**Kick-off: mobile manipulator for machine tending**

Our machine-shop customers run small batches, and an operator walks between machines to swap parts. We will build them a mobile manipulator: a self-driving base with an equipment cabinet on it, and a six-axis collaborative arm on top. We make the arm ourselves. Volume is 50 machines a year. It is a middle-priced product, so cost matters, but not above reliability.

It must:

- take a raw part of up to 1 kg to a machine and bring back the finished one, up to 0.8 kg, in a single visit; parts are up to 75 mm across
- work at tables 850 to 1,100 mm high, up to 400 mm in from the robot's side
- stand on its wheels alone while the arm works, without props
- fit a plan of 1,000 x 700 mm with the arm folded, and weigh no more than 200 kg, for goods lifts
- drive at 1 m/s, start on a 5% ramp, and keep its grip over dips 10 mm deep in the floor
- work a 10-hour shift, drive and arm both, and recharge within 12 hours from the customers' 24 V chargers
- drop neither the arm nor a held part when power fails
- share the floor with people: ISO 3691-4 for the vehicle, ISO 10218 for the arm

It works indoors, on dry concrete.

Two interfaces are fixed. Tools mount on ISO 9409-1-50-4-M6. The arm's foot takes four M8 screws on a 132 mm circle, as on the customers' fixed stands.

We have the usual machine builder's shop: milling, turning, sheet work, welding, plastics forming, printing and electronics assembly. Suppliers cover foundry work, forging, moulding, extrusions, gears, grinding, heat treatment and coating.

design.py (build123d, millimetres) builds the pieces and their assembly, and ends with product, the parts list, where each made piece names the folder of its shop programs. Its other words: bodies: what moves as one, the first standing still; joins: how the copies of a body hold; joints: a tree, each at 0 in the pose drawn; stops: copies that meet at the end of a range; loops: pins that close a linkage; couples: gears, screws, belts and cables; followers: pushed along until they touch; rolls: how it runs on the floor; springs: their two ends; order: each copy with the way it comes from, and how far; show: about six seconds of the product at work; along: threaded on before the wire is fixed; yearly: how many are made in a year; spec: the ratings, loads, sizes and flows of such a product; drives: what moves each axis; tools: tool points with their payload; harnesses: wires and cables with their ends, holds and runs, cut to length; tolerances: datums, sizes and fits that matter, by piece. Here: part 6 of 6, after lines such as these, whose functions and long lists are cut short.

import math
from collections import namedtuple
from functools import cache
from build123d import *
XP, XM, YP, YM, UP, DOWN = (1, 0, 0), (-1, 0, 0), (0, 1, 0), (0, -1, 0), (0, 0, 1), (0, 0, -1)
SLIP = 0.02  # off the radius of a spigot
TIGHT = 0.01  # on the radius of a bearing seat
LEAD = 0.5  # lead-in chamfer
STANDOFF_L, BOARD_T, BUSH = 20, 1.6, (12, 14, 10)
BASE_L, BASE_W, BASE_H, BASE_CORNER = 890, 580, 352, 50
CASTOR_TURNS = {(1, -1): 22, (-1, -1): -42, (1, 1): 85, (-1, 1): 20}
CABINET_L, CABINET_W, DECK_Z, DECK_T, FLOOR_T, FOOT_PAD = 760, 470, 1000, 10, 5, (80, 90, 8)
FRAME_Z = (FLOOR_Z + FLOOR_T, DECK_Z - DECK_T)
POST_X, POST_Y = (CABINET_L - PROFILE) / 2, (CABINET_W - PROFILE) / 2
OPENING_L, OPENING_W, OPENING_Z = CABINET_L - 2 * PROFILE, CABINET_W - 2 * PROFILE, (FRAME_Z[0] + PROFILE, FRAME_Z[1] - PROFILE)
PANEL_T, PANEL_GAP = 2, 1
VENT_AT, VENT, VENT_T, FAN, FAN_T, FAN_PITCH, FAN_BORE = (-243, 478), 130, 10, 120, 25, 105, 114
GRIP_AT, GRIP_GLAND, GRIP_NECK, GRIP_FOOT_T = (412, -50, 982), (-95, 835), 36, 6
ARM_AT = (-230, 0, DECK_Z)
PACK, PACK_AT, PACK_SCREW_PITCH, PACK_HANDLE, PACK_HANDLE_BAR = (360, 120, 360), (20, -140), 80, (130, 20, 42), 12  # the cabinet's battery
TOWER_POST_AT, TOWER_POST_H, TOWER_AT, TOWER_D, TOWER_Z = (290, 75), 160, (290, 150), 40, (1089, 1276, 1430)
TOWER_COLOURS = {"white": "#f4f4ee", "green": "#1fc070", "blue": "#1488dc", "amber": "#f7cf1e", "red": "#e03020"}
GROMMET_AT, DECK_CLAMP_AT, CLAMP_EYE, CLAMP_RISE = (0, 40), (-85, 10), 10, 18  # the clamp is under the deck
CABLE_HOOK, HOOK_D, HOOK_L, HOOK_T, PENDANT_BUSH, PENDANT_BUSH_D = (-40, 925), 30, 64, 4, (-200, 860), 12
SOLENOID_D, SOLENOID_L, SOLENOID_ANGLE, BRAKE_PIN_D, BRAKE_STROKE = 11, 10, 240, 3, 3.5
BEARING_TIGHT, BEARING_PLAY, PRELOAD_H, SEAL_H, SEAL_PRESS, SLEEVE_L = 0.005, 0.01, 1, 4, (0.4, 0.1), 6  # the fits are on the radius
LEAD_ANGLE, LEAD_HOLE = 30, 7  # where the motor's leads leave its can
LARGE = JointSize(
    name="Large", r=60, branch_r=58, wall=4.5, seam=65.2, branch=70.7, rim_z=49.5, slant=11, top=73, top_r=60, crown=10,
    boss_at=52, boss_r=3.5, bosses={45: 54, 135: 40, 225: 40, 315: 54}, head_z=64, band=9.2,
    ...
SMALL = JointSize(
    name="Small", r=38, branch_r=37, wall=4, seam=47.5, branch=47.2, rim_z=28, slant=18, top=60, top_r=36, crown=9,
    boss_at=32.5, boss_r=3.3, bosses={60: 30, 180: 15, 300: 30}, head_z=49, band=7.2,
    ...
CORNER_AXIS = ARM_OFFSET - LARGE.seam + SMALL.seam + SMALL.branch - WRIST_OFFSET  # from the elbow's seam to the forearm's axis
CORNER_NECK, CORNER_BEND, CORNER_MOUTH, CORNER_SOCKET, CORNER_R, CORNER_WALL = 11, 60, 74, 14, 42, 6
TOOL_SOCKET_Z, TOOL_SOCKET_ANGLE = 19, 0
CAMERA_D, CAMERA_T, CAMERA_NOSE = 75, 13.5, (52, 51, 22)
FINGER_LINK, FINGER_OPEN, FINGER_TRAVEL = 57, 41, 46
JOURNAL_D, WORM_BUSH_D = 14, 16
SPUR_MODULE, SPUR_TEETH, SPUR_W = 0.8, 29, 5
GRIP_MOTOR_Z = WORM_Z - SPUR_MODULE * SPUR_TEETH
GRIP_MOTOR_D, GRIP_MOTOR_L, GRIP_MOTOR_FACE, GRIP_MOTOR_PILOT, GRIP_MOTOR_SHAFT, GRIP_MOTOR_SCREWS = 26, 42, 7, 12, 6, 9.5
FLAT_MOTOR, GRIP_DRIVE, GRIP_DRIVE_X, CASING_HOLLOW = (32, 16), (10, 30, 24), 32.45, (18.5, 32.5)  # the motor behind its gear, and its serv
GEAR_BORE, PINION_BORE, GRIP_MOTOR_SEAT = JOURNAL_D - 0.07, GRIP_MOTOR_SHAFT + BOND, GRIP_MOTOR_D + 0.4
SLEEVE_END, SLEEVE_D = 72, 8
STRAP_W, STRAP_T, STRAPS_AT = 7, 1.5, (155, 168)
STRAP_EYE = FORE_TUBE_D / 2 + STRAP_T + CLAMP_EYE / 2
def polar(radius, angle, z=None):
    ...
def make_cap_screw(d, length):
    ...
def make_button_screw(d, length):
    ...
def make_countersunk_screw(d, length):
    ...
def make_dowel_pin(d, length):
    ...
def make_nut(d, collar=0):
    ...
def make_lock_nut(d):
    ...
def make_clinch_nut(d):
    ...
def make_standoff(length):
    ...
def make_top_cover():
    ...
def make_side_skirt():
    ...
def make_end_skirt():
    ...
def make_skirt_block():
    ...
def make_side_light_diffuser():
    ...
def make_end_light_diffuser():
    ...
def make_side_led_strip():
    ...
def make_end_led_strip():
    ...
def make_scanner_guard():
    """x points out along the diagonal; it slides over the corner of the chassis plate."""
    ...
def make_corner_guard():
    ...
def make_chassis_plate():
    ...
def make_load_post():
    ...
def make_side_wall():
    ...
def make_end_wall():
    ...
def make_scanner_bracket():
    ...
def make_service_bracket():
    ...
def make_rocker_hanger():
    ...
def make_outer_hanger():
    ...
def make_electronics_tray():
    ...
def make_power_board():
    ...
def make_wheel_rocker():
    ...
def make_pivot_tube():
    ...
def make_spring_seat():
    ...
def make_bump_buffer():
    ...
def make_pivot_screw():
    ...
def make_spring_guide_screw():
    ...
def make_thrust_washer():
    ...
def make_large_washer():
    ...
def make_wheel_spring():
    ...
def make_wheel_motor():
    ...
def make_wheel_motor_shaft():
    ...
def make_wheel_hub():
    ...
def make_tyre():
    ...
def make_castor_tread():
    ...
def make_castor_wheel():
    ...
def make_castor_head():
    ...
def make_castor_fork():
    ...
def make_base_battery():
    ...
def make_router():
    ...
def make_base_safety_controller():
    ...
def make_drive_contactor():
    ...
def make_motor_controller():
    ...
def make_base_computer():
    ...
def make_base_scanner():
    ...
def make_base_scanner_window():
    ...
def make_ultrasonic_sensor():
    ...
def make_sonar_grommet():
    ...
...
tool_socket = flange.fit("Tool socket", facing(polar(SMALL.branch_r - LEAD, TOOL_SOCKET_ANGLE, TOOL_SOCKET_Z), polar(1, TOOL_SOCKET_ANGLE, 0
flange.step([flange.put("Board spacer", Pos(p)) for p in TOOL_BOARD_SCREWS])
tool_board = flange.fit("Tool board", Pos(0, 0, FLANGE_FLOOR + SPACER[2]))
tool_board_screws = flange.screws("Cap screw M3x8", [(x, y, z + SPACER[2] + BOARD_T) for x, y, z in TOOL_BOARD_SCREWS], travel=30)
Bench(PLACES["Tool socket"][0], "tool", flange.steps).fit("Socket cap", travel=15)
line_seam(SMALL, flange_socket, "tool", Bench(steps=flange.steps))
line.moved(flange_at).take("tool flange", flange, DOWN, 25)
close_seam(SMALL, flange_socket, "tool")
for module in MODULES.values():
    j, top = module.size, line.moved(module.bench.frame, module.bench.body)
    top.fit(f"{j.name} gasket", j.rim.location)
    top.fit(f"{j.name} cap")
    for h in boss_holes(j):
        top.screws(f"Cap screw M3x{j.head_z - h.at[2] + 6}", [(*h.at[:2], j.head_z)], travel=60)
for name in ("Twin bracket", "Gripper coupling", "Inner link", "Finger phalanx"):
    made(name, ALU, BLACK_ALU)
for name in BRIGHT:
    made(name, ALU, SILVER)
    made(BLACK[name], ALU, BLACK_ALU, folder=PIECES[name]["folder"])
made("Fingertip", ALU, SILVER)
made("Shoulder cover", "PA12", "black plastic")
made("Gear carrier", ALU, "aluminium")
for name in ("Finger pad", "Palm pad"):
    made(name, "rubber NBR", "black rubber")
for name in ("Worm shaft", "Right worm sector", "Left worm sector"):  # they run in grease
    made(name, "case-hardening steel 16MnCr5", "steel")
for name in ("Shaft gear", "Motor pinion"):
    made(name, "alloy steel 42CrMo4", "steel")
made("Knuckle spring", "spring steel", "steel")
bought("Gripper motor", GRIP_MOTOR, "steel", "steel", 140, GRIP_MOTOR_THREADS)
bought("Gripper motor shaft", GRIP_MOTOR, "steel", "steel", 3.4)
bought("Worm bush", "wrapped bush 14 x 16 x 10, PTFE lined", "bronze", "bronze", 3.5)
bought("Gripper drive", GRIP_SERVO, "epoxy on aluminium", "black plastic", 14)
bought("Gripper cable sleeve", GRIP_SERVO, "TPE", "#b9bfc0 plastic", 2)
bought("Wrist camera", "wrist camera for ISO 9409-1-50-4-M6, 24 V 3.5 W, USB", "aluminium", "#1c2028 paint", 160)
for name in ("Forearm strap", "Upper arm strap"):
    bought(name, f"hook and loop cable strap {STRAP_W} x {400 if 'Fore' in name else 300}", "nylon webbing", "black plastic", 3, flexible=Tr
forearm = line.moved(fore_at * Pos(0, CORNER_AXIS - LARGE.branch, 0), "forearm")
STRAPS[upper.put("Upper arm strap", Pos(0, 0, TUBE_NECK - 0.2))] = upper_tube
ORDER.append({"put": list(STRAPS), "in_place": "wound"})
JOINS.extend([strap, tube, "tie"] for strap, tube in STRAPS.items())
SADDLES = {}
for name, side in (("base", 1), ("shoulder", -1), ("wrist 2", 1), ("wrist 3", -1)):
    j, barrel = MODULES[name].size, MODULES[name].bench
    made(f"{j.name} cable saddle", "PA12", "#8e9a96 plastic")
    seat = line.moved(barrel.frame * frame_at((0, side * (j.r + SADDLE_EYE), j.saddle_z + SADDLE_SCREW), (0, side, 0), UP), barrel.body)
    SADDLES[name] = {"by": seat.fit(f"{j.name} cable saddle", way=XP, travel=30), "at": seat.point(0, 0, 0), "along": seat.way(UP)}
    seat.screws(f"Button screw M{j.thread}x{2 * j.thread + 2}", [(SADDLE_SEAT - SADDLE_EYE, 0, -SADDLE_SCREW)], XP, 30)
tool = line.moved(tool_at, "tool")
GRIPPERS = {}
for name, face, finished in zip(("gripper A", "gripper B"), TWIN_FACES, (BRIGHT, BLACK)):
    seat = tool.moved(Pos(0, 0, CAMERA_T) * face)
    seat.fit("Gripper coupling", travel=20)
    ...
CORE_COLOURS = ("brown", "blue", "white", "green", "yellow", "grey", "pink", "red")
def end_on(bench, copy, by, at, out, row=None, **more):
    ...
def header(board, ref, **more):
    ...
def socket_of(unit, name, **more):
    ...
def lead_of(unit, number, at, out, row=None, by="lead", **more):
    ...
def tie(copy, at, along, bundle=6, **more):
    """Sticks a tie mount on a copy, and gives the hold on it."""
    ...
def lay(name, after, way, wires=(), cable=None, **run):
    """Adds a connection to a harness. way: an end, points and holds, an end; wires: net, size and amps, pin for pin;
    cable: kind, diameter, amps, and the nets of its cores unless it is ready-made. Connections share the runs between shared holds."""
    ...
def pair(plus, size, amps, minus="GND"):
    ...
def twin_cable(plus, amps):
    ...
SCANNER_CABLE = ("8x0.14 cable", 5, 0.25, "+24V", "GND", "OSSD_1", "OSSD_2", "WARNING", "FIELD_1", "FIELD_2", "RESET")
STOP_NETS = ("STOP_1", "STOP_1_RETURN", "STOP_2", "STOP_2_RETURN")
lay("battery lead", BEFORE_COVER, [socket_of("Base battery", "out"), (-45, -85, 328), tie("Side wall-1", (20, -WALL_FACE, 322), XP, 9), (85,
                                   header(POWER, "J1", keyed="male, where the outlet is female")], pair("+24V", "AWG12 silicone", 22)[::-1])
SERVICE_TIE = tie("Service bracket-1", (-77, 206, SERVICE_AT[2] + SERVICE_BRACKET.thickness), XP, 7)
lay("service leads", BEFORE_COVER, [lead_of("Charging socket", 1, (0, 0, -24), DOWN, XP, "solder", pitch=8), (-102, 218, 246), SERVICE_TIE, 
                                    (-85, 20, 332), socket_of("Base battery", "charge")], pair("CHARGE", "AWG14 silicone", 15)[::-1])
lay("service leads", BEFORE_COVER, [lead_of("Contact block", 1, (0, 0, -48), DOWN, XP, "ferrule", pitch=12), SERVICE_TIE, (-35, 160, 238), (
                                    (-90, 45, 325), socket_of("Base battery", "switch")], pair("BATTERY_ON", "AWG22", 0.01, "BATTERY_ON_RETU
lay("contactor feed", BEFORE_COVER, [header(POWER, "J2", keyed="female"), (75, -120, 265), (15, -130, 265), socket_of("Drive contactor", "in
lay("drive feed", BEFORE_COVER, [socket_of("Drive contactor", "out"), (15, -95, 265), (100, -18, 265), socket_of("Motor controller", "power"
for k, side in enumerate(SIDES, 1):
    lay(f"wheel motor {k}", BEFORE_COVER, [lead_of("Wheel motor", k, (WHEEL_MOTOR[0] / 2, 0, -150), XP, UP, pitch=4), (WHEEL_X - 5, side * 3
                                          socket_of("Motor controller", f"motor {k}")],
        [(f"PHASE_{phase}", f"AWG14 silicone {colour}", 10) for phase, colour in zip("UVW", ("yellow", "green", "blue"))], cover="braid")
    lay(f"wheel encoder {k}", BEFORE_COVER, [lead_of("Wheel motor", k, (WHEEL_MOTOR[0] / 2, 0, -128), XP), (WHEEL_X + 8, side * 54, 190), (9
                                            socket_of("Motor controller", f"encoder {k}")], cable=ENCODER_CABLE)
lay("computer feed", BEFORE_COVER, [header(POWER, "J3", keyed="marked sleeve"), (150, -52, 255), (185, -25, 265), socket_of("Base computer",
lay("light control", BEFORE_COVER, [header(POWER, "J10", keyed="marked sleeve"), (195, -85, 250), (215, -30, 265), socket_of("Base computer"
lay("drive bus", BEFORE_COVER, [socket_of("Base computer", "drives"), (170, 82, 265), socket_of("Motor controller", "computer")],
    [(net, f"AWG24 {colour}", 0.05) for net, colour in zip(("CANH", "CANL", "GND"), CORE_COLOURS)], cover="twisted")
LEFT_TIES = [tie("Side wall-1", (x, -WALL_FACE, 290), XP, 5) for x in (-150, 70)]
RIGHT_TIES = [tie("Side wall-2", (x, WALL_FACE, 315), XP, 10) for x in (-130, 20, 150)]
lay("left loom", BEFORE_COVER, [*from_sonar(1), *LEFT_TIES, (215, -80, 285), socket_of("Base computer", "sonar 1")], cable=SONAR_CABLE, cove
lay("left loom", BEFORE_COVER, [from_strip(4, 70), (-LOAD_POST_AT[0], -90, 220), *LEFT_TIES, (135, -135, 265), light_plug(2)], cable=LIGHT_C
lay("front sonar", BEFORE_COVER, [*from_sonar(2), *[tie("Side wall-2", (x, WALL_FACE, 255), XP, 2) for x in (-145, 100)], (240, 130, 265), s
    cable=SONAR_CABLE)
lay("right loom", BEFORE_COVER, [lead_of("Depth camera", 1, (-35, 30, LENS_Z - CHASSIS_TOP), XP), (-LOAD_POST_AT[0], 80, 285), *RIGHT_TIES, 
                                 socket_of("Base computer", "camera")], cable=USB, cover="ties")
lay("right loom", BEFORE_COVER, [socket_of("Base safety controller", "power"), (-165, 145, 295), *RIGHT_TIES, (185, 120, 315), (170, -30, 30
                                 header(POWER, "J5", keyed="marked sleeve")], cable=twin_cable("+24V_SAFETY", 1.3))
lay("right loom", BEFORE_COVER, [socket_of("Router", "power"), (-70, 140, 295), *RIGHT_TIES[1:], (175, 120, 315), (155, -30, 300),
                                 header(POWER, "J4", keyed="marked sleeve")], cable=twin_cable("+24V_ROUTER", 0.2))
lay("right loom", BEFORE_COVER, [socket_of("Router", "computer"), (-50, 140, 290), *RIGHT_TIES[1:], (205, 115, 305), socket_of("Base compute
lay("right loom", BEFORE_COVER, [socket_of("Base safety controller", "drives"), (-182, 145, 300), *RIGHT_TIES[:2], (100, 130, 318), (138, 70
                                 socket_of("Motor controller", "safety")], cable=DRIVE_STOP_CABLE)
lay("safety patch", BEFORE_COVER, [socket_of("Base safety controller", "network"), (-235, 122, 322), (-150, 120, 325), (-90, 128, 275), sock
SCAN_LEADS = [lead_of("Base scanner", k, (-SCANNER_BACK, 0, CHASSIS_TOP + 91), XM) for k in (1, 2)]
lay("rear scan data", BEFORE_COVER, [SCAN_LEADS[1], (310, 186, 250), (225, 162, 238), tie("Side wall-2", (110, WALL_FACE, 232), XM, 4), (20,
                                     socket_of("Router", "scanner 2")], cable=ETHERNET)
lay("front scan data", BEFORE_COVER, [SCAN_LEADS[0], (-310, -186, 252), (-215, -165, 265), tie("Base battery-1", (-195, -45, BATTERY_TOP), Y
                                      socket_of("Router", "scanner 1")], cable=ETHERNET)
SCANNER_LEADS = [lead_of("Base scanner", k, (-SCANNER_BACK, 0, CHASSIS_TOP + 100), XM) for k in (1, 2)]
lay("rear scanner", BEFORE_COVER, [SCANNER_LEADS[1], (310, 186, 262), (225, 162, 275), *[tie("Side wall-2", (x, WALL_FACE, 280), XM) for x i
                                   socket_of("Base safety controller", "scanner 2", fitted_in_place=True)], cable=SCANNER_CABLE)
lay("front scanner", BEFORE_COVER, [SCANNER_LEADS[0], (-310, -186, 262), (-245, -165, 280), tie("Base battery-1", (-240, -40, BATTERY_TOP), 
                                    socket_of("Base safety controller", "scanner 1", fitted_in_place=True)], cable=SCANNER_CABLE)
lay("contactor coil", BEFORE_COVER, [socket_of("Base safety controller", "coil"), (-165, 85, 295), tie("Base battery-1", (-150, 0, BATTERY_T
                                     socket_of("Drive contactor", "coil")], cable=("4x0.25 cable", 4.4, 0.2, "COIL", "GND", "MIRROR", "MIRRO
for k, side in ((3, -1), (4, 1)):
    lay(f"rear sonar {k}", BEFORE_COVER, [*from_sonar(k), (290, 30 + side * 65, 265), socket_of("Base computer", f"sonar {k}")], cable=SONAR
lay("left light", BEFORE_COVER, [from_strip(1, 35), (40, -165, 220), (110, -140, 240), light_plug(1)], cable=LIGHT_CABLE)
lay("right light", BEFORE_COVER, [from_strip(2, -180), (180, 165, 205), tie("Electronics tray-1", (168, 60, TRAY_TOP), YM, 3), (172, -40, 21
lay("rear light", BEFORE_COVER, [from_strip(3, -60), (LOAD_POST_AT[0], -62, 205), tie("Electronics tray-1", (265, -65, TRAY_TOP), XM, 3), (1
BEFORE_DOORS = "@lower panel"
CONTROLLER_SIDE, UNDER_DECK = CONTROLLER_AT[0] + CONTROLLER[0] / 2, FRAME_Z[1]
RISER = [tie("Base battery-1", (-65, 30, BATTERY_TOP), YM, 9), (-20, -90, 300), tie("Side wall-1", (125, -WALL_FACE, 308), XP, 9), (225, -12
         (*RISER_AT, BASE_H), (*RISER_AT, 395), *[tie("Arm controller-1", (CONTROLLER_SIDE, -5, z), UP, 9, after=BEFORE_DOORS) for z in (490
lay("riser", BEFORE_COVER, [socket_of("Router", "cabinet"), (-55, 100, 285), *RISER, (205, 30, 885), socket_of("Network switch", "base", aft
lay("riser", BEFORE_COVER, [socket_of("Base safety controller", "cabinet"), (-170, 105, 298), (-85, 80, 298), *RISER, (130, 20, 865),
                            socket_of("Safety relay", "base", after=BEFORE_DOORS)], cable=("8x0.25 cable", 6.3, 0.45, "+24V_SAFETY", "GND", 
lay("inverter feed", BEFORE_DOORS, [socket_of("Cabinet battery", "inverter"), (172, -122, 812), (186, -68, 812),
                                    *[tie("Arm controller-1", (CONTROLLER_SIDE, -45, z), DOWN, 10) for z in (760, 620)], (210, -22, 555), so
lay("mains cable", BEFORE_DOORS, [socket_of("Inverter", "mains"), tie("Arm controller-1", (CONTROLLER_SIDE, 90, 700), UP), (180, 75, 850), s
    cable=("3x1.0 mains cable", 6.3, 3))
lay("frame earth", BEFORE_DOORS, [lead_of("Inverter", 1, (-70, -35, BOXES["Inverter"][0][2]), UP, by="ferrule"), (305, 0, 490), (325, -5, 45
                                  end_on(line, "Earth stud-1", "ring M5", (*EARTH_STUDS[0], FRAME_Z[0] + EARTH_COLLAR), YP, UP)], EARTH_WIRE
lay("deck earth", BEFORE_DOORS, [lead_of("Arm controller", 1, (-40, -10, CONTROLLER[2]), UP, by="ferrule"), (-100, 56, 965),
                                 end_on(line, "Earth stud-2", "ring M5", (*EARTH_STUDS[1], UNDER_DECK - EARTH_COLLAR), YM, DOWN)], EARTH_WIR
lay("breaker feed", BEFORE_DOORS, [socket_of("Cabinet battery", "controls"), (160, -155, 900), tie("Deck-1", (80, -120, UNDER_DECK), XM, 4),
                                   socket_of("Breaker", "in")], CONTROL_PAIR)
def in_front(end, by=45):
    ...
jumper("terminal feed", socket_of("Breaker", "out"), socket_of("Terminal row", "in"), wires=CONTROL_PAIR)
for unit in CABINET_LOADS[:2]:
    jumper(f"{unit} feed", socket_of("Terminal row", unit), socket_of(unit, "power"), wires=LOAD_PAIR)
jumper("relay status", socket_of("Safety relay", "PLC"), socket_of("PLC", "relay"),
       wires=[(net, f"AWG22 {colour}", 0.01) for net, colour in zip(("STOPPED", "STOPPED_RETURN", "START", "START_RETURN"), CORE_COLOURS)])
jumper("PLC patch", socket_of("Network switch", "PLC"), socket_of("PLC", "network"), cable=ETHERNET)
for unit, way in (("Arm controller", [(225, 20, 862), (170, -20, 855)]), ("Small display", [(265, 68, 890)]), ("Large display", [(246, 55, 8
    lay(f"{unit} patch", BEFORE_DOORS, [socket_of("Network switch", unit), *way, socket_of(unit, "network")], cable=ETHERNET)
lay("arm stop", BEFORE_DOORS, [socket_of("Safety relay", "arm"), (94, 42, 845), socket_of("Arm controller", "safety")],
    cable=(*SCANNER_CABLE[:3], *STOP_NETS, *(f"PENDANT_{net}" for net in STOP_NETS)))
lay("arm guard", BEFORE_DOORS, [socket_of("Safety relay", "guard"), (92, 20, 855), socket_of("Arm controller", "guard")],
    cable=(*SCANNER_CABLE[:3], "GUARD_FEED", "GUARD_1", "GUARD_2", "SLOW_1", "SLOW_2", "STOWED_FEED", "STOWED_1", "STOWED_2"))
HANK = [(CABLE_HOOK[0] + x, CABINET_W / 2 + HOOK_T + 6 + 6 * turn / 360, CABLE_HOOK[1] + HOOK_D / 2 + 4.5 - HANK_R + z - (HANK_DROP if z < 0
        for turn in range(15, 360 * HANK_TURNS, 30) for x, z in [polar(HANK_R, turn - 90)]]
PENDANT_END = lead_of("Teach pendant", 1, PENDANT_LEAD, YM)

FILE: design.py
lay("pendant cable", "Teach pendant-1", [socket_of("Arm controller", "pendant", fitted_in_place=True), (-165, 40, 880), (PENDANT_BUSH[0], 170, PENDANT_BUSH[1]),
                                         {"by": "Strain relief bush-1", "at": (PENDANT_BUSH[0], CABINET_W / 2 + 1, PENDANT_BUSH[1]), "along": YP},
                                         (PENDANT_BUSH[0], 275, PENDANT_BUSH[1]), (-190, 275, 790), (-130, 250, 762), *HANK, (100, 285, 745), (260, 270, 745),
                                         in_front(PENDANT_END, 80), PENDANT_END], cable=(*SCANNER_CABLE[:5], "DATA_A", "DATA_B", *STOP_NETS))
HARNESSES[-1]["runs"][1]["dressed"] = True
DISPLAY_CABLE = twin_cable("+24V", 0.8)
PANEL_TIES = [tie("Deck-1", (x, -60, UNDER_DECK), XP, 8) for x in (150, 230)]
lay("panel loom", BEFORE_DOORS, [socket_of("Terminal row", "Small display"), (60, 0, 950), *PANEL_TIES, (290, 10, 940), socket_of("Small display", "power")], cable=DISPLAY_CABLE)
lay("panel loom", BEFORE_DOORS, [socket_of("Terminal row", "Large display"), (45, -10, 950), *PANEL_TIES, (280, -55, 920), (290, -40, 700), socket_of("Large display", "power")],
    cable=DISPLAY_CABLE)
for k, (name, net) in enumerate((("key", "MODE"), ("reset", "RESET")), 2):
    lay("panel loom", BEFORE_DOORS, [socket_of("Safety relay", name), (85, 0, 945), *PANEL_TIES, (285, -110, 930), lead_of("Contact block", k, (0, 0, -48), DOWN, XP, "ferrule", pitch=12)],
        pair("+24V_SAFETY", "AWG22", 0.01, net))
lay("grip cable", BEFORE_DOORS, [socket_of("Safety relay", "grip", fitted_in_place=True), (100, -20, 945), tie("Deck-1", (220, GRIP_GLAND[0], UNDER_DECK), XP), (272, -125, 920),
                                 (265, -170, 700), (262, -178, 490), (302, -178, 430), (342, -175, 490), (335, -150, 700), (318, -105, 800),  # this loop pulls out through the grommet
                                 *[(x, *GRIP_GLAND) for x in (352, 388)], (418, -80, 818), (415, -55, 828), lead_of("Enabling grip", 1, (0, 0, -122), DOWN)],
    cable=(*SCANNER_CABLE[:3], *STOP_NETS, "ENABLE_1", "ENABLE_1_RETURN", "ENABLE_2", "ENABLE_2_RETURN"))
lay("charging lead", "@front panel", [lead_of("Charging socket", 2, (0, 0, -24), DOWN, XP, "solder", pitch=8), (-280, -170, 645), (-205, -180, 720),
                                      tie("Cabinet battery-1", (-145, -183, FRAME_Z[0] + PACK[2]), XP), (-105, -182, 780), (-75, -181, 820),
                                      socket_of("Cabinet battery", "charge")], pair("CHARGE", "AWG14 silicone", 15)[::-1], cover="braid")
lay("tower cable", BEFORE_DOORS, [lead_of("Tower body", 1, (0, 0, TOWER_Z[0]), DOWN), (*TOWER_AT, UNDER_DECK), (270, 100, 945), (215, 70, 925), socket_of("PLC", "tower", fitted_in_place=True)],
    cable=("7x0.14 cable", 4.7, 0.2, "GND", *(f"TOWER_{colour.upper()}" for colour in TOWER_COLOURS), "TOWER_BUZZER"))
lay("deck scanner cable", BEFORE_DOORS, [lead_of("Deck scanner", 1, (-40, 0, 20), XM), (160, -45, DECK_Z + 4), (45, 25, DECK_Z + 22), (GROMMET_AT[0] + 12, GROMMET_AT[1] - 3, DECK_Z),
                                         (40, 40, 930), socket_of("Safety relay", "scanner", fitted_in_place=True)], cable=SCANNER_CABLE)
lay("fan lead", "@left door", [lead_of("Fan frame", 1, (-40, FAN / 2, FAN_T / 2), YP, XP, pitch=1.6), tie("Left door-1", (-300, PANEL_T - CABINET_W / 2, 600), UP, 3), (-315, -205, 690),
                               tie("Corner post-1", (-OPENING_L / 2, -POST_Y, 790), UP, 3), (-305, -160, 925), tie("Deck-1", (-230, -120, UNDER_DECK), XP, 3), (-155, -120, 950),
                               tie("Deck-1", (-70, -120, UNDER_DECK), XP, 3), (25, -30, 945), socket_of("Terminal row", "Fan frame")],
    pair("+24V", "AWG24 flex", 0.17), cover="braid")

# ---------------------------------------------------------------- wiring: arm
def bus_wires(plus, power, data, amps):
    return pair(plus, f"{power} PTFE", amps) + [("CANH", f"{data} PTFE white", 0.05), ("CANL", f"{data} PTFE blue", 0.05)]


ARM_BUS = bus_wires("+48V", "AWG16", "AWG22", 10)


def over_board(module, radius, angle, rise=1):
    j = module.size
    return module.bench.point(*polar(radius, angle, j.board_z + rise * (31 if j is LARGE else 20)))


def in_clip(module, angle, side):
    seat, clip = module.clips[angle]
    return {"by": clip, "at": seat.point(*module.size.clip_eye), "along": seat.way((0, side, 0))}


def through_tube(module, side):
    """From a bus plug, through a clip and down the joint's hollow shaft."""
    j = module.size
    return [in_clip(module, 180, side), over_board(module, 0.22 * j.board[0], 180 + side * 55, 1.1),
            *[module.bench.point(0, 0, z) for z in (j.tube_end, 0, -j.seam - j.spigot_l + 2)]]


def through_branch(module, side):
    """From a bus plug, through a clip, past the board's edge and out of the branch."""
    j = module.size
    gap = (j.can_d / 2 + j.r - j.wall) / 2
    return [in_clip(module, side * 60 % 360, -side), over_board(module, gap - 3, side * 22, 0.7), over_board(module, gap, side * 8, 0),
            module.bench.point(gap + 0.5, 0, 10), module.bench.point(j.branch - j.spigot_l, 0, 0)]


for name, module in MODULES.items():
    j, joint = module.size, module.bench
    gap, size = (j.can_d / 2 + j.r - j.wall) / 2, "AWG18" if j is LARGE else "AWG24"
    winding = end_on(joint, module.stator, "lead", lead_exit(j, j.stack_top + j.winding), UP, polar(1, LEAD_ANGLE + 90, 0), pitch=1.8)
    lay(f"{name} motor", module.last, [winding, joint.point(*lead_exit(j, j.can_top + 1)), joint.point(*polar(gap - 1, LEAD_ANGLE, j.star_z)), over_board(module, gap, LEAD_ANGLE, 0.2),
                                       over_board(module, 0.38 * j.board[0], 20), header(module.board, "J3", fitted_in_place=True)],
        [(f"PHASE_{phase}", f"{size} PTFE {colour}", 7 if j is LARGE else 2) for phase, colour in zip("UVW", ("yellow", "green", "blue"))])
    coil = end_on(joint, module.solenoid, "lead", polar(j.brake_at + SOLENOID_D / 2, SOLENOID_ANGLE, j.can_top + 4), polar(1, SOLENOID_ANGLE, 0), polar(1, SOLENOID_ANGLE + 90, 0), pitch=1.2)
    lay(f"{name} brake", module.last, [coil, joint.point(*polar(gap, SOLENOID_ANGLE, j.can_top + 10)), over_board(module, gap, SOLENOID_ANGLE, 0.2),
                                       over_board(module, 0.46 * j.board[0], 230, 0.75), header(module.board, "J4")], pair("+12V", "AWG26 PTFE", 0.13, "BRAKE"))


def bus_plug(module, ref):
    return header(module.board, ref, fitted_in_place=True, keyed="marked sleeve")


# Each length is laid in its joint before the next link goes on, and its tail is fed through that link as it is offered up.
CHAIN = list(MODULES.items())
lay("bus to base", "@base and shoulder", [bus_plug(MODULES["base"], "J1"), *through_tube(MODULES["base"], 1), (*ARM_AT[:2], 930), socket_of("Arm controller", "arm")], ARM_BUS)
for (name, module), (next_name, following), after in zip(CHAIN, CHAIN[1:], ("@base joint", "@base and shoulder", "@elbow joint", "@wrist 1 joint", "@wrist 2 joint")):
    out = through_branch(module, -1) if name in ("base", "shoulder") else through_tube(module, 1 if name == "elbow" else -1)
    corner_way = [fore.point(18, 0, 45), fore.point(CORNER_MOUTH, 0, CORNER_AXIS)] if name == "elbow" else []
    back = through_tube(following, 1) if name == "base" else through_branch(following, 1)
    far = [{**stop, "after": f"@{next_name} joint"} if isinstance(stop, dict) else stop for stop in [*back[::-1], bus_plug(following, "J1")]]
    lay(f"bus to {next_name}", after, [bus_plug(module, "J5" if name == "elbow" else "J2"), *out, *corner_way, *far],
        ARM_BUS if following.size is LARGE else bus_wires("+48V_WRIST>+48V" if name == "elbow" else "+48V", "AWG22", "AWG26", 3), cover="twisted")
lay("bus to tool board", "@wrist 3 joint", [bus_plug(MODULES["wrist 3"], "J2"), *through_tube(MODULES["wrist 3"], -1), header(tool_board, "J1")],
    bus_wires("+48V>+48V_WRIST", "AWG26", "AWG26", 0.4), cover="twisted")
lay("tool socket leads", tool_board_screws[-1], [end_on(flange, tool_socket, "lead", (SMALL.branch_r - LEAD - 6, 0, TOOL_SOCKET_Z), XM, YP, pitch=0.8), flange.point(15, -2, 21),
                                                 header(tool_board, "J2", fitted_in_place=True)],
    [(net, f"AWG28 PTFE {colour}", 0.6) for net, colour in zip(("AI_1", "AI_2", "DI_2", "DI_1", "+24V_TOOL", "DO_2", "DO_1", "GND"), CORE_COLOURS)])
for k, (name, hand) in enumerate(GRIPPERS.items(), 1):
    flat, can_x, pads_x = hand.moved(Plane.XZ.location), GRIP_MOTOR_FACE - GRIP_MOTOR_L + FLAT_MOTOR[1] - 5, GRIP_DRIVE_X - GRIP_DRIVE[0] + 2
    lay(f"{name} motor", f"Gripper drive-{k}", [end_on(flat, f"Gripper motor-{k}", "lead", (can_x, GRIP_MOTOR_Z, FLAT_MOTOR[0] / 2), UP, YP, pitch=0.9),
                                                *[flat.point(x, GRIP_MOTOR_Z + 4, 20) for x in (-12, 12)],
                                                end_on(flat, f"Gripper drive-{k}", "solder", (pads_x, GRIP_MOTOR_Z + 4, GRIP_DRIVE[2] / 2), UP, YP, pitch=1.5)],
        [(f"PHASE_{phase}", f"AWG26 PTFE {colour}", 1.6) for phase, colour in zip("UVW", ("yellow", "green", "blue"))]
        + [(net, f"AWG30 PTFE {colour}", 0.02) for net, colour in zip(("+5V", "GND", "HALL_1", "HALL_2", "HALL_3"), ("red", "black", "white", "grey", "brown"))])

# ---------------------------------------------------------------- wiring: the tool's cables, outside the arm
# They are held on every link, so each stretch crosses one joint, and has the slack to wind a whole turn round it either way.
# That slack lies in loops behind the wrist and flat on the deck
LAST = ORDER[-1]["put"][-1]
SLACK = {
    "wrist 2": [(195, 150, 1545), (160, 210, 1550), (110, 255, 1520), (85, 220, 1490), (115, 130, 1480), (135, 70, 1480)],
    "wrist 1": [(70, 35, 1512), (48, 100, 1495), (55, 220, 1490), (5, 265, 1490), (-30, 215, 1490), (0, 140, 1485), (-25, 78, 1482)],
    "elbow": [(-150, 20, 1385), (-130, -17, 1205), (-112, -25, 1080), (-65, -65, 1012), (-10, -130, 1007), (5, -185, 1007), (-50, -215, 1015), (-92, -145, 1075)],
    "shoulder": [(-130, -20, 1070), (-85, -35, 1015), (35, -125, 1007), (90, -95, 1007), (-10, -15, 1015), (-95, 5, 1100), (-140, 22, 1125)],
    "base": [(-175, 70, 1015), (-260, 90, 1006), (-320, 30, 1006), (-320, -50, 1006), (-370, -60, 1006), (-372, 60, 1006), (-300, 160, 1006), (-190, 140, 1006), (-135, 70, 1008)]}
ARCH = [(-105, 50, 1030), (-60, 45, 1075), (-25, 42, 1080), (GROMMET_AT[0], GROMMET_AT[1], DECK_Z + 25), (GROMMET_AT[0] - 18, GROMMET_AT[1] - 8, 978), (-50, 15, 972)]
DRESS = [SADDLES["wrist 3"], *SLACK["wrist 2"], SADDLES["wrist 2"], *SLACK["wrist 1"],
         {"by": "Forearm strap-2", "at": forearm.point(STRAP_EYE, 0, STRAPS_AT[1]), "along": forearm.way(DOWN)}, forearm.point(STRAP_EYE + 1, 0, STRAPS_AT[0] - 10),
         *SLACK["elbow"], SADDLES["shoulder"], *SLACK["shoulder"], SADDLES["base"], *SLACK["base"], *ARCH,
         {"by": "Deck clamp-1", "at": (*DECK_CLAMP_AT, UNDER_DECK - CLAMP_RISE), "along": XM}, (-128, 10, 935), (-90, 8, 895), {"at": (-50, 6, 885), "along": XP}]
# The loops of both grippers and the camera reach their saddle above the camera's outlet, which turns under them
TOOL_LOOPS = [[(270, 55, 1320), (275, 145, 1330), (210, 225, 1395), (145, 215, 1450), (145, 160, 1455), (170, 125, 1465)],
              [(250, 135, 1320), (255, 210, 1340), (190, 265, 1405), (120, 230, 1465), (140, 170, 1460), (170, 125, 1465)],
              [(255, 85, 1375), (290, 150, 1360), (235, 250, 1410), (135, 240, 1480), (140, 175, 1465), (170, 125, 1465)]]
for k in (1, 2):
    lay("tool cables", LAST, [lead_of("Gripper cable sleeve", k, (0, 0, SLEEVE_END - GRIP_DRIVE_X), UP), *TOOL_LOOPS[k - 1], *DRESS,
                              socket_of("Arm controller", f"gripper {k}", fitted_in_place=True)], cable=("4x0.34 robot cable", 4.8, 1.6, "+24V", "GND", "RS485_A", "RS485_B"))
lay("tool cables", LAST, [lead_of("Wrist camera", 1, (0, -CAMERA_D / 2, CAMERA_T / 2), YM), *TOOL_LOOPS[2], *DRESS, socket_of("Arm controller", "camera")],
    cable=("4x0.14 black USB robot cable", 4, 0.15, "+24V", "GND", "USB_DP", "USB_DM"))


if __name__ == "__main__":
    assembly = Compound(children=[
        *copies("Chassis plate", make_chassis_plate()),  # Chassis plate
        *copies("Load post", make_load_post()),  # Load post
        *copies("Side wall", make_side_wall()),  # Side wall
        *copies("End wall", make_end_wall()),  # End wall
        *copies("Scanner bracket", make_scanner_bracket()),  # Scanner bracket
        *copies("Rocker hanger", make_rocker_hanger()),  # Rocker hanger

        *copies("Outer hanger", make_outer_hanger()),  # Outer hanger
        *copies("Service bracket", make_service_bracket()),  # Service bracket
        *copies("Clinch nut M5", make_clinch_nut(5)),  # Clinch nut M5
        *copies("Wheel rocker", make_wheel_rocker()),  # Wheel rocker
        *copies("Pivot tube", make_pivot_tube()),  # Pivot tube
        *copies("Plain bush", make_plain_bush()),  # Plain bush
        *copies("Wheel motor", make_wheel_motor()),  # Wheel motor
        *copies("Wheel motor shaft", make_wheel_motor_shaft()),  # Wheel motor shaft
        *copies("Cap screw M5x20, thread lock", make_cap_screw(5, 20)),  # Cap screw M5x20, thread lock
        *copies("Wheel hub", make_wheel_hub()),  # Wheel hub
        *copies("Tyre", make_tyre()),  # Tyre
        *copies("Large washer", make_large_washer()),  # Large washer
        *copies("Button screw M8x16, thread lock", make_button_screw(8, 16)),  # Button screw M8x16, thread lock
        *copies("Wheel spring", make_wheel_spring()),  # Wheel spring
        *copies("Spring seat", make_spring_seat()),  # Spring seat
        *copies("Bump buffer", make_bump_buffer()),  # Bump buffer
        *copies("Thrust washer", make_thrust_washer()),  # Thrust washer
        *copies("Pivot screw", make_pivot_screw()),  # Pivot screw
        *copies("Spring guide screw", make_spring_guide_screw()),  # Spring guide screw
        *copies("Castor head", make_castor_head()),  # Castor head
        *copies("Castor fork", make_castor_fork()),  # Castor fork
        *copies("Castor wheel", make_castor_wheel()),  # Castor wheel
        *copies("Castor tread", make_castor_tread()),  # Castor tread
        *copies("Lock nut M12", make_lock_nut(12)),  # Lock nut M12
        *copies("Standoff", make_standoff(STANDOFF_L)),  # Standoff
        *copies("Long standoff", make_standoff(LARGE.post)),  # Long standoff
        *copies("Electronics tray", make_electronics_tray()),  # Electronics tray
        *copies("Power board", make_power_board()),  # Power board
        *copies("Cap screw M3x6, thread lock", make_cap_screw(3, 6)),  # Cap screw M3x6, thread lock
        *copies("Motor controller", make_motor_controller()),  # Motor controller
        *copies("Button screw M5x8, thread lock", make_button_screw(5, 8)),  # Button screw M5x8, thread lock
        *copies("Base computer", make_base_computer()),  # Base computer
        *copies("Cap screw M3x8, thread lock", make_cap_screw(3, 8)),  # Cap screw M3x8, thread lock
        *copies("Router", make_router()),  # Router
        *copies("Button screw M5x10, nylon patch", make_button_screw(5, 10)),  # Button screw M5x10, nylon patch
        *copies("Base safety controller", make_base_safety_controller()),  # Base safety controller
        *copies("Drive contactor", make_drive_contactor()),  # Drive contactor
        *copies("Base battery", make_base_battery()),  # Base battery
        *copies("Power button", make_power_button()),  # Power button
        *copies("Contact block", make_contact_block()),  # Contact block
        *copies("Charging socket", make_charging_socket()),  # Charging socket
        *copies("Socket nut", make_socket_nut()),  # Socket nut
        *copies("Depth camera", make_depth_camera()),  # Depth camera
        *copies("Sonar grommet", make_sonar_grommet()),  # Sonar grommet
        *copies("Ultrasonic sensor", make_ultrasonic_sensor()),  # Ultrasonic sensor
        *copies("Button screw M5x8, nylon patch", make_button_screw(5, 8)),  # Button screw M5x8, nylon patch
        *copies("Base scanner", make_base_scanner()),  # Base scanner
        *copies("Base scanner window", make_base_scanner_window()),  # Base scanner window
        *copies("Button screw M5x10, thread lock", make_button_screw(5, 10)),  # Button screw M5x10, thread lock
        *copies("Scanner guard", make_scanner_guard()),  # Scanner guard
        *copies("Button screw M5x16, thread lock", make_button_screw(5, 16)),  # Button screw M5x16, thread lock
        *copies("Corner guard", make_corner_guard()),  # Corner guard
        *copies("Side skirt", make_side_skirt()),  # Side skirt
        *copies("Skirt block", make_skirt_block()),  # Skirt block
        *copies("Side light diffuser", make_side_light_diffuser()),  # Side light diffuser
        *copies("Side LED strip", make_side_led_strip()),  # Side LED strip
        *copies("Button screw M5x16, nylon patch", make_button_screw(5, 16)),  # Button screw M5x16, nylon patch
        *copies("End skirt", make_end_skirt()),  # End skirt
        *copies("End light diffuser", make_end_light_diffuser()),  # End light diffuser
        *copies("End LED strip", make_end_led_strip()),  # End LED strip
        *copies("Top cover", make_top_cover()),  # Top cover
        *copies("Floor plate", make_floor_plate()),  # Floor plate
        *copies("Earth stud", make_earth_stud()),  # Earth stud
        *copies("Lock nut M5", make_lock_nut(5)),  # Lock nut M5
        *copies("Corner post", make_corner_post()),  # Corner post
        *copies("Long rail", make_long_rail()),  # Long rail
        *copies("Short rail", make_short_rail()),  # Short rail
        *copies("Slot nut", make_slot_nut()),  # Slot nut
        *copies("Button screw M5x12, thread lock", make_button_screw(5, 12)),  # Button screw M5x12, thread lock
        *copies("Corner bracket", make_corner_bracket()),  # Corner bracket
        *copies("Corner pad", make_corner_pad()),  # Corner pad
        *copies("Cap screw M8x30, thread lock", make_cap_screw(8, 30)),  # Cap screw M8x30, thread lock
        *copies("Floor grommet", make_floor_grommet()),  # Floor grommet
        *copies("Cabinet battery", make_cabinet_battery()),  # Cabinet battery
        *copies("Inverter", make_inverter()),  # Inverter
        *copies("Arm controller", make_arm_controller()),  # Arm controller
        *copies("Teach pendant", make_teach_pendant()),  # Teach pendant
        *copies("Backplate", make_backplate()),  # Backplate
        *copies("DIN rail", make_din_rail()),  # DIN rail
        *copies("Breaker", make_breaker()),  # Breaker
        *copies("Terminal row", make_terminal_row()),  # Terminal row
        *copies("Safety relay", make_safety_relay()),  # Safety relay
        *copies("PLC", make_plc()),  # PLC
        *copies("Network switch", make_network_switch()),  # Network switch
        *copies("Deck", make_deck()),  # Deck
        *copies("Dowel pin 8x14", make_dowel_pin(8, 14)),  # Dowel pin 8x14
        *copies("Deck grommet", make_deck_grommet()),  # Deck grommet
        *copies("Arm grommet", make_arm_grommet()),  # Arm grommet
        *copies("Tower grommet", make_tower_grommet()),  # Tower grommet
        *copies("Deck clamp", make_deck_clamp()),  # Deck clamp
        *copies("Fixture base", make_fixture_base()),  # Fixture base
        *copies("Fixture plate", make_fixture_plate()),  # Fixture plate
        *copies("Fixture brace", make_fixture_brace()),  # Fixture brace
        *copies("Fixture clamp", make_fixture_clamp()),  # Fixture clamp
        *copies("Rest block", make_rest_block()),  # Rest block
        *copies("Dowel pin 8x30", make_dowel_pin(8, 30)),  # Dowel pin 8x30
        *copies("Thumb screw", make_thumb_screw()),  # Thumb screw
        *copies("Cap screw M6x80, thread lock", make_cap_screw(6, 80)),  # Cap screw M6x80, thread lock
        *copies("Stop plate", make_stop_plate()),  # Stop plate
        *copies("Tower post", make_tower_post()),  # Tower post
        *copies("Cap screw M8x20, thread lock", make_cap_screw(8, 20)),  # Cap screw M8x20, thread lock
        *copies("Tower body", make_tower_body()),  # Tower body
        *copies("Tower lens white", make_tower_lens()),  # Tower lens white
        *copies("Tower ring", make_tower_ring()),  # Tower ring
        *copies("Tower lens green", make_tower_lens()),  # Tower lens green
        *copies("Tower lens blue", make_tower_lens()),  # Tower lens blue
        *copies("Tower lens amber", make_tower_lens()),  # Tower lens amber
        *copies("Tower lens red", make_tower_lens()),  # Tower lens red
        *copies("Tower top", make_tower_top()),  # Tower top
        *copies("Cap screw M4x30, nylon patch", make_cap_screw(4, 30)),  # Cap screw M4x30, nylon patch
        *copies("Cap screw M5x50, thread lock", make_cap_screw(5, 50)),  # Cap screw M5x50, thread lock
        *copies("Scanner frame", make_scanner_frame()),  # Scanner frame
        *copies("Deck scanner", make_deck_scanner()),  # Deck scanner
        *copies("Deck scanner display", make_deck_scanner_display()),  # Deck scanner display
        *copies("Deck scanner window", make_deck_scanner_window()),  # Deck scanner window
        *copies("Deck beam", make_deck_beam()),  # Deck beam
        *copies("Beam cap", make_beam_cap()),  # Beam cap
        *copies("Work nest", make_work_nest()),  # Work nest
        *copies("Stop block", make_stop_block()),  # Stop block
        *copies("Clamp knob", make_clamp_knob()),  # Clamp knob
        *copies("Countersunk screw M8x25, thread lock", make_countersunk_screw(8, 25)),  # Countersunk screw M8x25, thread lock
        *copies("Countersunk screw M5x16, thread lock", make_countersunk_screw(5, 16)),  # Countersunk screw M5x16, thread lock
        *copies("Upper panel", make_upper_panel()),  # Upper panel
        *copies("Small display", make_small_display()),  # Small display
        *copies("Small screen", make_small_screen()),  # Small screen
        *copies("Small display clamp", make_small_display_clamp()),  # Small display clamp
        *copies("Switch plate", make_switch_plate()),  # Switch plate
        *copies("Key switch", make_key_switch()),  # Key switch
        *copies("Start button", make_start_button()),  # Start button
        *copies("Panel grommet", make_panel_grommet()),  # Panel grommet
        *copies("Button screw M4x8, thread lock", make_button_screw(4, 8)),  # Button screw M4x8, thread lock
        *copies("Lower panel", make_lower_panel()),  # Lower panel
        *copies("Large display", make_large_display()),  # Large display
        *copies("Large screen", make_large_screen()),  # Large screen
        *copies("Large display clamp", make_large_display_clamp()),  # Large display clamp
        *copies("Side panel", make_side_panel()),  # Side panel
        *copies("Front panel", make_front_panel()),  # Front panel
        *copies("Grip holder", make_grip_holder()),  # Grip holder
        *copies("Enabling grip", make_enabling_grip()),  # Enabling grip
        *copies("Enabling switch", make_enabling_switch()),  # Enabling switch
        *copies("Grip collar", make_grip_collar()),  # Grip collar
        *copies("Emergency stop button", make_emergency_stop_button()),  # Emergency stop button
        *copies("Holder back", make_holder_back()),  # Holder back
        *copies("Holder shell", make_holder_shell()),  # Holder shell
        *copies("Button screw M5x20, thread lock", make_button_screw(5, 20)),  # Button screw M5x20, thread lock
        *copies("Cable hook", make_cable_hook()),  # Cable hook
        *copies("Strain relief bush", make_strain_relief_bush()),  # Strain relief bush
        *copies("Clinch nut M4", make_clinch_nut(4)),  # Clinch nut M4
        *copies("Left door", make_left_door()),  # Left door
        *copies("Door handle", make_door_handle()),  # Door handle
        *copies("Strike plate", make_strike_plate()),  # Strike plate
        *copies("Button screw M4x6, thread lock", make_button_screw(4, 6)),  # Button screw M4x6, thread lock
        *copies("Magnetic catch", make_magnetic_catch()),  # Magnetic catch
        *copies("Left frame leaf", make_left_frame_leaf()),  # Left frame leaf
        *copies("Left door leaf", make_left_door_leaf()),  # Left door leaf
        *copies("Nut M5", make_nut(5)),  # Nut M5
        *copies("Filter mat", make_filter_mat()),  # Filter mat
        *copies("Vent grille", make_vent_grille()),  # Vent grille
        *copies("Fan frame", make_fan_frame()),  # Fan frame
        *copies("Fan rotor", make_fan_rotor()),  # Fan rotor
        *copies("Fan guard", make_fan_guard()),  # Fan guard
        *copies("Button screw M4x40, thread lock", make_button_screw(4, 40)),  # Button screw M4x40, thread lock
        *copies("Lock nut M4", make_lock_nut(4)),  # Lock nut M4
        *copies("Right door", make_right_door()),  # Right door
        *copies("Right frame leaf", make_right_frame_leaf()),  # Right frame leaf
        *copies("Right door leaf", make_right_door_leaf()),  # Right door leaf
        *copies("Arm foot", make_arm_foot()),  # Arm foot
        *copies("Large rotor shaft", make_large_rotor_shaft()),  # Large rotor shaft
        *copies("Large rotor", make_large_rotor()),  # Large rotor
        *copies("Large motor can", make_large_motor_can()),  # Large motor can
        *copies("Large bearing outer ring", make_large_bearing_outer_ring()),  # Large bearing outer ring
        *copies("Large bearing inner ring", make_large_bearing_inner_ring()),  # Large bearing inner ring
        *copies("Lead grommet", make_lead_grommet()),  # Lead grommet
        *copies("Large stator", make_large_stator()),  # Large stator
        *copies("Large reducer case", make_large_reducer_case()),  # Large reducer case
        *copies("Large reducer output", make_large_reducer_output()),  # Large reducer output
        *copies("Large wave generator", make_large_wave_generator()),  # Large wave generator
        *copies("Brake solenoid", make_brake_solenoid()),  # Brake solenoid
        *copies("Brake pin", make_brake_pin()),  # Brake pin
        *copies("Large shim ring", make_large_shim_ring()),  # Large shim ring
        *copies("Large wave washer", make_large_wave_washer()),  # Large wave washer
        *copies("Large brake star", make_large_brake_star()),  # Large brake star
        *copies("Large motor encoder ring", make_large_motor_encoder_ring()),  # Large motor encoder ring
        *copies("Base housing", make_base_housing()),  # Base housing
        *copies("Cap screw M4x20, thread lock", make_cap_screw(4, 20)),  # Cap screw M4x20, thread lock
        *copies("Large output disc", make_large_output_disc()),  # Large output disc
        *copies("Large cable tube", make_large_cable_tube()),  # Large cable tube
        *copies("Cap screw M4x12, thread lock", make_cap_screw(4, 12)),  # Cap screw M4x12, thread lock
        *copies("Large joint board", make_large_joint_board()),  # Large joint board
        *copies("Large output encoder ring", make_large_output_encoder_ring()),  # Large output encoder ring
        *copies("Large wire bush", make_large_wire_bush()),  # Large wire bush
        *copies("Large bus clip", make_large_bus_clip()),  # Large bus clip
        *copies("Large shaft nut", make_large_shaft_nut()),  # Large shaft nut
        *copies("Large sleeve bearing", make_large_sleeve_bearing()),  # Large sleeve bearing
        *copies("Large preload washer", make_large_preload_washer()),  # Large preload washer
        *copies("Large pressure washer", make_large_pressure_washer()),  # Large pressure washer
        *copies("Large circlip", make_large_circlip()),  # Large circlip
        *copies("Large slide ring", make_large_slide_ring()),  # Large slide ring
        *copies("Large reducer seal", make_large_reducer_seal()),  # Large reducer seal
        *copies("Arm housing", make_arm_housing()),  # Arm housing
        *copies("Countersunk screw M4x12, thread lock", make_countersunk_screw(4, 12)),  # Countersunk screw M4x12, thread lock
        *copies("Large seam band", make_large_seam_band()),  # Large seam band
        *copies("Upper arm tube", make_upper_arm_tube()),  # Upper arm tube
        *copies("Tube end", make_tube_end()),  # Tube end
        *copies("Cap screw M5x12, thread lock", make_cap_screw(5, 12)),  # Cap screw M5x12, thread lock
        *copies("Elbow corner", make_elbow_corner()),  # Elbow corner
        *copies("Forearm tube", make_forearm_tube()),  # Forearm tube
        *copies("Countersunk screw M3x8, thread lock", make_countersunk_screw(3, 8)),  # Countersunk screw M3x8, thread lock
        *copies("Forearm end", make_forearm_end()),  # Forearm end
        *copies("Small rotor shaft", make_small_rotor_shaft()),  # Small rotor shaft
        *copies("Small rotor", make_small_rotor()),  # Small rotor
        *copies("Small motor can", make_small_motor_can()),  # Small motor can
        *copies("Small bearing outer ring", make_small_bearing_outer_ring()),  # Small bearing outer ring
        *copies("Small bearing inner ring", make_small_bearing_inner_ring()),  # Small bearing inner ring
        *copies("Small stator", make_small_stator()),  # Small stator
        *copies("Small reducer case", make_small_reducer_case()),  # Small reducer case
        *copies("Small reducer output", make_small_reducer_output()),  # Small reducer output
        *copies("Small wave generator", make_small_wave_generator()),  # Small wave generator
        *copies("Small shim ring", make_small_shim_ring()),  # Small shim ring
        *copies("Small wave washer", make_small_wave_washer()),  # Small wave washer
        *copies("Small brake star", make_small_brake_star()),  # Small brake star
        *copies("Small motor encoder ring", make_small_motor_encoder_ring()),  # Small motor encoder ring
        *copies("Wrist housing", make_wrist_housing()),  # Wrist housing
        *copies("Cap screw M3x16, thread lock", make_cap_screw(3, 16)),  # Cap screw M3x16, thread lock
        *copies("Small output disc", make_small_output_disc()),  # Small output disc
        *copies("Small cable tube", make_small_cable_tube()),  # Small cable tube
        *copies("Cap screw M3x10, thread lock", make_cap_screw(3, 10)),  # Cap screw M3x10, thread lock
        *copies("Small joint board", make_small_joint_board()),  # Small joint board
        *copies("Small output encoder ring", make_small_output_encoder_ring()),  # Small output encoder ring
        *copies("Small wire bush", make_small_wire_bush()),  # Small wire bush
        *copies("Small bus clip", make_small_bus_clip()),  # Small bus clip
        *copies("Small shaft nut", make_small_shaft_nut()),  # Small shaft nut
        *copies("Small sleeve bearing", make_small_sleeve_bearing()),  # Small sleeve bearing
        *copies("Small preload washer", make_small_preload_washer()),  # Small preload washer
        *copies("Small pressure washer", make_small_pressure_washer()),  # Small pressure washer
        *copies("Small circlip", make_small_circlip()),  # Small circlip
        *copies("Small slide ring", make_small_slide_ring()),  # Small slide ring
        *copies("Small reducer seal", make_small_reducer_seal()),  # Small reducer seal
        *copies("Countersunk screw M3x10, thread lock", make_countersunk_screw(3, 10)),  # Countersunk screw M3x10, thread lock
        *copies("Small seam band", make_small_seam_band()),  # Small seam band
        *copies("Tool flange", make_tool_flange()),  # Tool flange
        *copies("Tool socket", make_tool_socket()),  # Tool socket
        *copies("Socket cap", make_socket_cap()),  # Socket cap
        *copies("Board spacer", make_board_spacer()),  # Board spacer
        *copies("Tool board", make_tool_board()),  # Tool board
        *copies("Dowel pin 4x6", make_dowel_pin(4, 6)),  # Dowel pin 4x6
        *copies("Dowel pin 4x10", make_dowel_pin(4, 10)),  # Dowel pin 4x10
        *copies("Large gasket", make_large_gasket()),  # Large gasket
        *copies("Large cap", make_large_cap()),  # Large cap
        *copies("Cap screw M3x30, thread lock", make_cap_screw(3, 30)),  # Cap screw M3x30, thread lock
        *copies("Small gasket", make_small_gasket()),  # Small gasket
        *copies("Small cap", make_small_cap()),  # Small cap
        *copies("Cap screw M3x25, thread lock", make_cap_screw(3, 25)),  # Cap screw M3x25, thread lock
        *copies("Cap screw M3x40, thread lock", make_cap_screw(3, 40)),  # Cap screw M3x40, thread lock
        *copies("Forearm strap", make_forearm_strap()),  # Forearm strap
        *copies("Upper arm strap", make_upper_arm_strap()),  # Upper arm strap
        *copies("Wrist camera", make_wrist_camera()),  # Wrist camera
        *copies("Twin bracket", make_twin_bracket()),  # Twin bracket
        *copies("Dowel pin 6x24", make_dowel_pin(6, 24)),  # Dowel pin 6x24
        *copies("Cap screw M6x30, thread lock", make_cap_screw(6, 30)),  # Cap screw M6x30, thread lock
        *copies("Cap screw M6x16, thread lock", make_cap_screw(6, 16)),  # Cap screw M6x16, thread lock
        *copies("Gripper coupling", make_gripper_coupling()),  # Gripper coupling
        *copies("Gear carrier", make_gear_carrier()),  # Gear carrier
        *copies("Worm bush", make_worm_bush()),  # Worm bush
        *copies("Gripper motor", make_gripper_motor()),  # Gripper motor
        *copies("Gripper motor shaft", make_gripper_motor_shaft()),  # Gripper motor shaft
        *copies("Gripper cable sleeve", make_gripper_cable_sleeve()),  # Gripper cable sleeve
        *copies("Gripper drive", make_gripper_drive()),  # Gripper drive
        *copies("Countersunk screw M2.5x8, thread lock", make_countersunk_screw(2.5, 8)),  # Countersunk screw M2.5x8, thread lock
        *copies("Cap screw M6x14, thread lock", make_cap_screw(6, 14)),  # Cap screw M6x14, thread lock
        *copies("Cap screw M4x30, thread lock", make_cap_screw(4, 30)),  # Cap screw M4x30, thread lock
        *copies("Gripper collar", make_gripper_collar()),  # Gripper collar
        *copies("Black gripper collar", make_gripper_collar()),  # Black gripper collar
        *copies("Shoulder cover", make_shoulder_cover()),  # Shoulder cover
        *copies("Worm shaft", make_worm_shaft()),  # Worm shaft
        *copies("Shaft gear", make_shaft_gear()),  # Shaft gear
        *copies("Motor pinion", make_motor_pinion()),  # Motor pinion
        *copies("Rear casing", make_rear_casing()),  # Rear casing
        *copies("Black rear casing", make_rear_casing()),  # Black rear casing
        *copies("Finger crank", make_finger_crank()),  # Finger crank
        *copies("Black finger crank", make_finger_crank()),  # Black finger crank
        *copies("Right worm sector", make_right_worm_sector()),  # Right worm sector
        *copies("Left worm sector", make_left_worm_sector()),  # Left worm sector
        *copies("Dowel pin 4x14", make_dowel_pin(4, 14)),  # Dowel pin 4x14
        *copies("Dowel pin 3x14", make_dowel_pin(3, 14)),  # Dowel pin 3x14
        *copies("Palm pad", make_palm_pad()),  # Palm pad
        *copies("Knuckle spring", make_knuckle_spring()),  # Knuckle spring
        *copies("Front casing", make_front_casing()),  # Front casing
        *copies("Black front casing", make_front_casing()),  # Black front casing
        *copies("Outer link", make_outer_link()),  # Outer link
        *copies("Black outer link", make_outer_link()),  # Black outer link
        *copies("Inner link", make_inner_link()),  # Inner link
        *copies("Finger phalanx", make_finger_phalanx()),  # Finger phalanx
        *copies("Fingertip", make_fingertip()),  # Fingertip
        *copies("Finger pad", make_finger_pad()),  # Finger pad
        *copies("Dowel pin 5x30", make_dowel_pin(5, 30)),  # Dowel pin 5x30
        *copies("Dowel pin 5x26", make_dowel_pin(5, 26)),  # Dowel pin 5x26
        *copies("Dowel pin 4x26", make_dowel_pin(4, 26)),  # Dowel pin 4x26
        *copies("Dowel pin 5x40", make_dowel_pin(5, 40)),  # Dowel pin 5x40
        *copies("Dowel pin 5x28", make_dowel_pin(5, 28)),  # Dowel pin 5x28
        *copies("Tie mount", make_tie_mount()),  # Tie mount
        *copies("Large cable saddle", make_large_cable_saddle()),  # Large cable saddle
        *copies("Small cable saddle", make_small_cable_saddle()),  # Small cable saddle
        *copies("Button screw M4x10, thread lock", make_button_screw(4, 10)),  # Button screw M4x10, thread lock
        *copies("Button screw M3x8, thread lock", make_button_screw(3, 8)),  # Button screw M3x8, thread lock
    ])

TOLERANCES = {  # pressed seats
    "Worm shaft": {"features": [{"at": [JOURNAL_D / 2 - SLIP, 0, 15], "size": "js6"}]},
    "Shaft gear": {"features": [{"at": [GEAR_BORE / 2, 0, SPUR_W / 2], "size": "H6"}]}}
for j in (LARGE, SMALL):
    front, rear, inner, outer = j.front_z + j.bearing[2] / 2, j.can_end + j.bearing[2] / 2, j.bearing[0] / 2 + BEARING_TIGHT, j.bearing[1] / 2 + BEARING_PLAY
    for piece, seats in (("rotor shaft", [(inner, front), (inner, rear), (j.wave[0] / 2 + 2 * TIGHT, j.seat)]), ("motor can", [(outer, rear)]),
                         ("output disc", [(outer, front + j.seam), (j.nut.thread / 2, 2 - j.spigot_l)]), ("cable tube", [(j.nut.thread / 2 + 2 * TIGHT, 2 - j.spigot_l)])):
        TOLERANCES[f"{j.name} {piece}"] = {"features": [{"at": [r, 0, z], "size": {"rotor shaft": "js5", "cable tube": "js6"}.get(piece, "JS6")} for r, z in seats]}

product = {
    "name": "Mobile manipulator: AMR base with cabinet, six-axis cobot arm and twin grippers",
    "yearly": 50,
    "pieces": PIECES, "bodies": BODIES, "joins": JOINS, "joints": JOINTS, "stops": STOPS, "loops": LOOPS, "couples": COUPLES,
    "drives": DRIVES, "springs": SPRINGS, "followers": FOLLOWERS, "tools": TOOLS, "harnesses": HARNESSES, "order": ORDER, "tolerances": TOLERANCES,
    "rolls": {"along": XM, "wheels": WHEELS},
    "spec": {"grams": 160000,  # an estimate: base 62.5 kg, arm 18.4, controller 15, the rest cabinet, second battery and tool
             "run_hours": 10,  # the base on its battery, and the arm at work on the cabinet's
             "size": [BASE_L, None, None], "volts": 24, "mates": [["Tool flange-1", "PCD 50"], ["Arm foot-1", "PCD 132"]]},
    "show": [
        {"move": {"base": -114, "elbow": -15, "wrist 3": -9}, "seconds": 1.1},
        {"move": {"shoulder": 35, "wrist 1": -48.5, "wrist 2": 41}, "seconds": 0.8},
        {"move": {"gripper A": FINGER_TRAVEL}, "seconds": 0.6},
        {"move": {"wrist 2": -49}, "seconds": 0.8},
        {"move": {"gripper B": FINGER_TRAVEL}, "seconds": 0.6},
        {"move": {"shoulder": 0, "wrist 1": 0, "wrist 2": 0, "base": -80}, "seconds": 0.7},
        {"move": {"base": 0, "elbow": 0, "wrist 3": 0}, "seconds": 0.8},
        {"move": {"roll": 350, **{f"castor swivel {k}": -turn for k, turn in enumerate(CASTOR_TURNS.values(), 1)}}, "seconds": 1},
    ],
}
